**Hand-over after the visit to the pellet mill customer**

They sell small mills to farms that press their own poultry feed, and the flat die plate wears out. They want us to supply it as a spare: a round plate that turns under two rollers, which force ground meal through its holes. Volume is 3,000 a year.

**What it must do**
- Make 3 mm pellets, at least 80 kg/h (pellet density about 1.2 g/cm³).
- Last for at least 25 tonnes of grain feed. Meal is gritty and reaches 95 °C; plates are stored in damp sheds.
- Have nothing on it that can flake into feed.
- Weigh under 3 kg, as one person lifts it out.

**What it fits (all fixed)**
- Upright shaft 30 h6, shoulder fillet up to R1, parallel key 8 x 7 to DIN 6885-1 along the plate's full thickness.
- Shaft shoulder below and nut above, both 45 mm across. They accept plates 20 to 30 mm thick.
- Casing 152 mm inside. The gap all round should be 0.75 to 1.5 mm, to limit leaking meal.
- Rollers sweep the ring from 50 to 140 mm diameter. They are set 0.1 to 0.3 mm off the plate, so its top may be out of parallel with its seat by 0.1 mm at most.
- The farmer's puller uses two M8 screws, 41 mm apart, centred on the shaft.

**Loads**
- 4 kW at 320 rpm through the key. Plates do block, and the motor then gives about 2.5 times its rated torque.
- Each roller presses with up to 10 kN, centred about 50 mm from the axis.

**Money and making**
- Works cost: €110 at most.
- We are a machine shop with our own hardening furnace. Tooling that serves only this plate may cost €2,000, and we can spare 15 minutes of hand work on each.

## Design

**What the mill asks of the plate**

The rated torque is 4,000 W / (2π × 320/60) = 119 N m, taken as 120 N m. The rollers add 20 kN of thrust and bend the plate over its 45 mm seat. They pass each hole 2 × 320/60 = 10.7 times a second, so the bending repeats millions of times in a plate's life.

The holes need a hard, smooth skin against grit. The seat and puller threads need toughness. The output needs as much open area as the rollers' ring can hold.

**One plate or a hub with a renewable ring**

A permanent hub with a screwed-on drilled ring would throw away less steel at each change. Screws outside the 45 mm nut would take the place of some of the innermost channels and put a joint under the rollers' load. I choose one solid disc.

**How thick: pressure against weight**

Wall friction in the straight part of each channel builds the pressure that binds the pellet. Grain feed usually needs a straight length of 5 to 8 bore diameters.

With a 1.3 mm cone at each end, a 30 mm plate gives 27.4 / 3 = 9.1 diameters and weighs just over 3 kg, so it fails twice. A 20 mm plate gives 5.8, near the low end, and is weaker in bending. At 25 mm the straight length is 22.4 mm, or 7.5 diameters, and the plate's 327 cm³ weigh about 2.5 kg at 7.7 g/cm³.

**Packing the channels**

A triangular grid at 5.3 mm pitch opens 29% of the drilled band. A square grid at the same pitch opens 25%.

The pitch comes from the walls, which are hard right through. At 5.3 mm they are 2.3 mm thick, with 0.8 mm of land between the mouths of the cones. At 4.8 mm pitch the walls would be 1.8 mm, with only 0.3 mm of land left to chip. At 6 mm about a fifth of the channels would go.

The undrilled hub is a hexagon, six pitches along each side. The nearest channel mouths then start 25.3 mm from the axis, clear of the nut's 22.5 mm radius. With five pitches they would start at 20.9 mm, under the nut. A round hub drawn close to the nut would add only six channels, and two of those would run into the puller holes' lead-ins.

Outside, the channel centres stay within a 134 mm circle. The farthest mouth ends 68.7 mm from the axis, inside the rollers' 70 mm. This gives 492 channels with 3,480 mm² of open area.

**Mouths that feed, on both faces**

Plain 3 mm holes would leave 71% of the band as flat steel on which meal is crushed without entering. Cones of 60 degrees with 4.5 mm mouths cut that to about 35% and leave 0.8 mm of land between neighbours.

The outlets have the same cones, so a plate with worn inlets can be turned over for a second life. A channel without its inlet cone would feed less readily and be straight for 7.9 diameters, so all 492 have both cones.

**Seat, key and puller**

The bore is 30 H7, with a 1 mm chamfer at both ends, so either face sits down over an R1 shaft fillet.

The keyway is drawn 8.07 mm wide, the middle of D10, so the key still slides in after hardening. Its floor is 18.3 mm from the axis and the key's top is at 18.0 mm, so the bore alone centres the plate. The root radius is 0.5 mm against quench cracks, and it clears the key's chamfered edge.

The key bears about 16 mm from the axis: 120 N m / 0.016 m = 7.5 kN. Over 23 × 3.1 mm that is about 105 MPa, or 260 MPa when a blocked plate stalls the motor.

The puller holes are tapped M8 right through, so they work whichever face is up. They sit at right angles to the keyway; in line with it, one would break into it. The 41 mm spacing leaves only 1.5 mm between thread and bore, and 0.3 mm at the faces, between the lead-in and the bore's chamfer.

**Steel: stainless, hard right through**

Case-hardening steel 20MnCr5 would give a skin of about 60 HRC and, with the bore and threads masked, keep the 1.5 mm webs at the threads tough. But oil alone would protect it in the damp shed, and its rust would flake into the feed. I chose the hardenable stainless X46Cr13, hardened right through without carburising.

It has its price. On a 4.1 kg blank it adds roughly €10, near a tenth of the cost aim. It reaches only about 55 HRC, and the seat, keyway and webs become as brittle as the working face.

For bending, I assume that only a strip as wide as the seat, 45 mm, carries one roller. The weakest line runs through the first row of channels, 27.5 mm from the axis. With nine channels and their cones taken out, its section modulus is about 1,670 mm³. The stress is 10,000 N × 22.5 mm / 1,670 mm³ = 135 MPa. Hardened X46Cr13 yields at 1,000 MPa or more.

**From bar to polished plate**

1. **Saw** a 28 mm slice from 155 mm bar. A forging would save at most 0.8 kg and need its own die, against the tooling limit.
2. **Turn** the faces, rim and bore, with the bore and first face in one chucking. The rim is turned to 149.8 mm because it grows in the quench.
3. **Drill** the channels with a stock 3 mm carbide drill, about 8.4 diameters deep. The regular grid lets rows repeat. Countersink from both faces, and tap the puller holes while the steel is soft, to the roomier 6G limits, so that the screws still enter after the quench.
4. **Broach** the keyway, which runs through and has a standard width.
5. **Harden:** heat to about 1,030 °C under protective gas, quench in oil, temper below 300 °C to keep the rust resistance, and check the webs and keyway for cracks.
6. **Grind** 0.15 mm off each face, then grind the bore. The faces have no steps, so the wheel passes straight across.
7. **Polish** by pressing abrasive paste through the channels together. By hand, 15 minutes would allow under two seconds a channel.
8. **Wash** and coat with food-grade oil.

No parts are bought in. The shaft, key, nut and puller belong to the mill.

**Fitting it to the mill**

With the power disconnected, oil the shaft and fit the key. Lower the plate onto the shoulder and tighten the nut. Refit the rollers, set their gap and turn the plate by hand before closing the casing.

**Check against the brief**

| Target | Verdict |
|---|---|
| 3 mm pellets | Channels are 3 mm; pellet swelling to be tested |
| 80 kg/h | To be tested. It needs 18.5 cm³/s through 3,480 mm², a strand speed of 5.3 mm/s or 0.5 mm per roller pass |
| 25 tonnes of feed | To be tested; the hard steel and second face serve it |
| Nothing that flakes | Met for coatings: bare steel with food-grade oil. Missed for rust and chipped lands, named below |
| Under 3 kg | Met: about 2.5 kg |
| 20 to 30 mm thick | Met: 25 mm |
| Casing gap 0.75 to 1.5 mm | Met: 1.1 mm at 149.8 mm, 1.0 mm if the rim grows to 150 mm, and about 0.06 mm less with the plate at 95 °C |
| Shaft, key, nut and puller | Met as drawn; the keyway and threads are cut before the quench, so both are to be gauged after it |
| Top parallel within 0.1 mm | Ground to a 0.05 mm limit; to be tested on first plates |
| Torque and stall | Met for pressure in the plate: 105 and 260 MPa on the keyway, which yields at 1,000 MPa or more. A plain C45 key yields at about 340 MPa, so it holds too. The keyway's hard corners to be tested in a stall |
| Roller force | Met for yield: 135 MPa; fatigue at the cone mouths to be tested |
| €110 works cost | Not costed; sawn bar and a stock drill serve it, but the stainless steel adds roughly €10. Drilling, hardening and grinding must be priced before release |
| €2,000 tooling | Not costed; no forging die is needed, but the holder for paste polishing must be quoted |
| 15 minutes of hand work | To be tested; the crack check, washing and oiling take most of it |
| 3,000 a year | Not shown; the machine hours for 1.48 million channels a year must be worked out |

There are three weak spots. The first stays a risk until the trials named in the last; the other two miss the flaking target:
- The 1.5 mm webs beside the puller threads, 0.3 mm at the faces, are hard right through and can crack in the quench or under the puller. The keyway's corners are as hard and can crack in the quench or in a stall. So each plate needs a crack check after the quench.
- The 0.8 mm lands are hard right through and can chip or peen if a roller touches them.
- Even X46Cr13 can rust under damp meal, so the channels must be purged with oily bran before a long stop. Before release, trials must find a hardness that resists rust and chipping, spares the webs, the keyway and the channel walls, and lasts for the 25 tonnes of feed. The model below names the steel but doesn't have that hardness yet. We must also confirm that our furnace holds 1,030 °C under protective gas.

design.py (build123d, millimetres) builds the pieces and their assembly, and ends with product, the parts list, where each made piece names the folder of its shop programs. Its other words: bodies: what moves as one, the first standing still; order: each copy with the way it comes from, and how far; stands: false if it is held, hung or bolted down; mounted: what a wall, door or bench holds; part_of: the larger machine; yearly: how many are made in a year; spec: the ratings, loads, sizes and flows of such a product.

FILE: design.py
"""Flat die of a small feed pellet mill."""
from math import cos, hypot, radians, tan

from build123d import *


# Disc
MATERIAL = "hardenable stainless steel X46Cr13"
NOMINAL_D = 150
DIE_D = NOMINAL_D - 0.2  # stays within +0/-0.3 when it grows in the quench
THICKNESS = 25
RIM_CHAMFER = 0.5

# Seat: bore 30 H7, keyway 8 D10 to DIN 6885-1, which slides over a parallel key 8 x 7
BORE_D = 30
BORE_CHAMFER = 1  # either face seats on a shaft shoulder with a fillet up to R1
KEY_PLAY = 0.07  # middle of D10, which outlasts the quench
KEY_W = 8 + KEY_PLAY
KEY_DEPTH = 3.3
KEY_ROOT_R = 0.5  # twice the standard's, against quench cracks; clears the key's chamfer
KEY_REACH = BORE_D / 2 + KEY_DEPTH

# Puller holes: ISO metric M8 x 1.25, tapped through
PULLER_D = 8
PULLER_PITCH = 1.25
PULLER_MOUTH_D = 8.4  # 90 degree lead-in on both faces
PULLER_SPAN = 41  # leaves a web of 1.5 between thread and bore
PULLERS = [(0, side * PULLER_SPAN / 2) for side in (1, -1)]

# Press channels
CHANNEL_D = 3
MOUTH_D = 4.5
CONE_ANGLE = 60  # included
CONE_DEPTH = (MOUTH_D - CHANNEL_D) / 2 / tan(radians(CONE_ANGLE / 2))

# They stand on a triangular grid, between a hexagonal hub and a round rim
PITCH = 5.3
HUB_SIDE = 6  # pitches along a side of the hub
FIELD_D = 134  # the channels' centres lie within this circle


def grid_point(column, row):
    return column * PITCH * cos(radians(30)), (row + column / 2) * PITCH


STEPS = range(-int(FIELD_D / PITCH), int(FIELD_D / PITCH) + 1)
CHANNELS = [grid_point(column, row) for column in STEPS for row in STEPS
            if max(abs(column), abs(row), abs(column + row)) >= HUB_SIDE
            and hypot(*grid_point(column, row)) <= FIELD_D / 2]


def make_die():
    # One channel: inlet cone, working bore and outlet cone
    with BuildPart() as channel:
        with BuildSketch(Plane.XZ):
            Polygon((0, 0),
                    (MOUTH_D / 2, 0),  # outlet like the inlet, so that a worn die turns over
                    (CHANNEL_D / 2, CONE_DEPTH),
                    (CHANNEL_D / 2, THICKNESS - CONE_DEPTH),
                    (MOUTH_D / 2, THICKNESS),
                    (0, THICKNESS), align=None)
        revolve(axis=Axis.Z)

    with BuildPart() as die:
        # Disc and bore
        with BuildSketch():
            Circle(DIE_D / 2)
            Circle(BORE_D / 2, mode=Mode.SUBTRACT)
        extrude(amount=THICKNESS)
        bore_edges, rim_edges = die.edges().filter_by(GeomType.CIRCLE).group_by(SortBy.RADIUS)
        chamfer(rim_edges, RIM_CHAMFER)
        chamfer(bore_edges, BORE_CHAMFER)

        # Keyway
        with BuildSketch():
            RectangleRounded(KEY_REACH, KEY_W, KEY_ROOT_R, align=(Align.MIN, Align.CENTER))
        extrude(amount=THICKNESS, mode=Mode.SUBTRACT)

        # Puller holes
        with Locations(*PULLERS):
            Hole(PULLER_D / 2)
        chamfer(die.edges(Select.LAST).filter_by(GeomType.CIRCLE), (PULLER_MOUTH_D - PULLER_D) / 2)

        # Channels
        with Locations(*CHANNELS):
            add(channel.part, mode=Mode.SUBTRACT)
    return die.part


if __name__ == "__main__":
    assembly = Compound(children=[
        Location((0, 0, 0)) * make_die(),  # Die-1
    ])

# Duty: two rollers, and 4 kW at 320 rpm on the key
ROLLER_NEWTONS = 10000
TRACK_R = (HUB_SIDE * PITCH + FIELD_D / 2) / 2  # a roller bears across the band, here at its middle
TORQUE = 120000  # N mm

product = {
    "name": "Pellet mill flat die, 150 mm with 3 mm channels",
    "yearly": 3000,
    "part_of": "flat die pellet mill",
    # Faces and bore are ground; the rim is turned and the channels are polished
    "pieces": {"Die": {"folder": "die", "material": MATERIAL, "finish": "ground steel"}},
    "bodies": {"die": ["Die-1"]},
    "stands": False,
    "mounted": ["Die-1"],
    "order": [{"put": ["Die-1"]}],
    "spec": {
        "size": [DIE_D, DIE_D, THICKNESS],
        "grams": 2520,
        "mates": [["Die-1", f"keyed hub {BORE_D}"], ["Die-1", f"M{PULLER_D}"]],
        "loads": [
            *[{"on": "Die-1", "newtons": ROLLER_NEWTONS, "way": [0, 0, -1], "at": [side * TRACK_R, 0, THICKNESS]}
              for side in (1, -1)],
            {"on": "Die-1", "newtons": TORQUE / (BORE_D / 2), "way": [0, 1, 0],
             "at": [KEY_REACH - KEY_DEPTH / 2, KEY_W / 2, THICKNESS / 2]},
        ],
    },
}
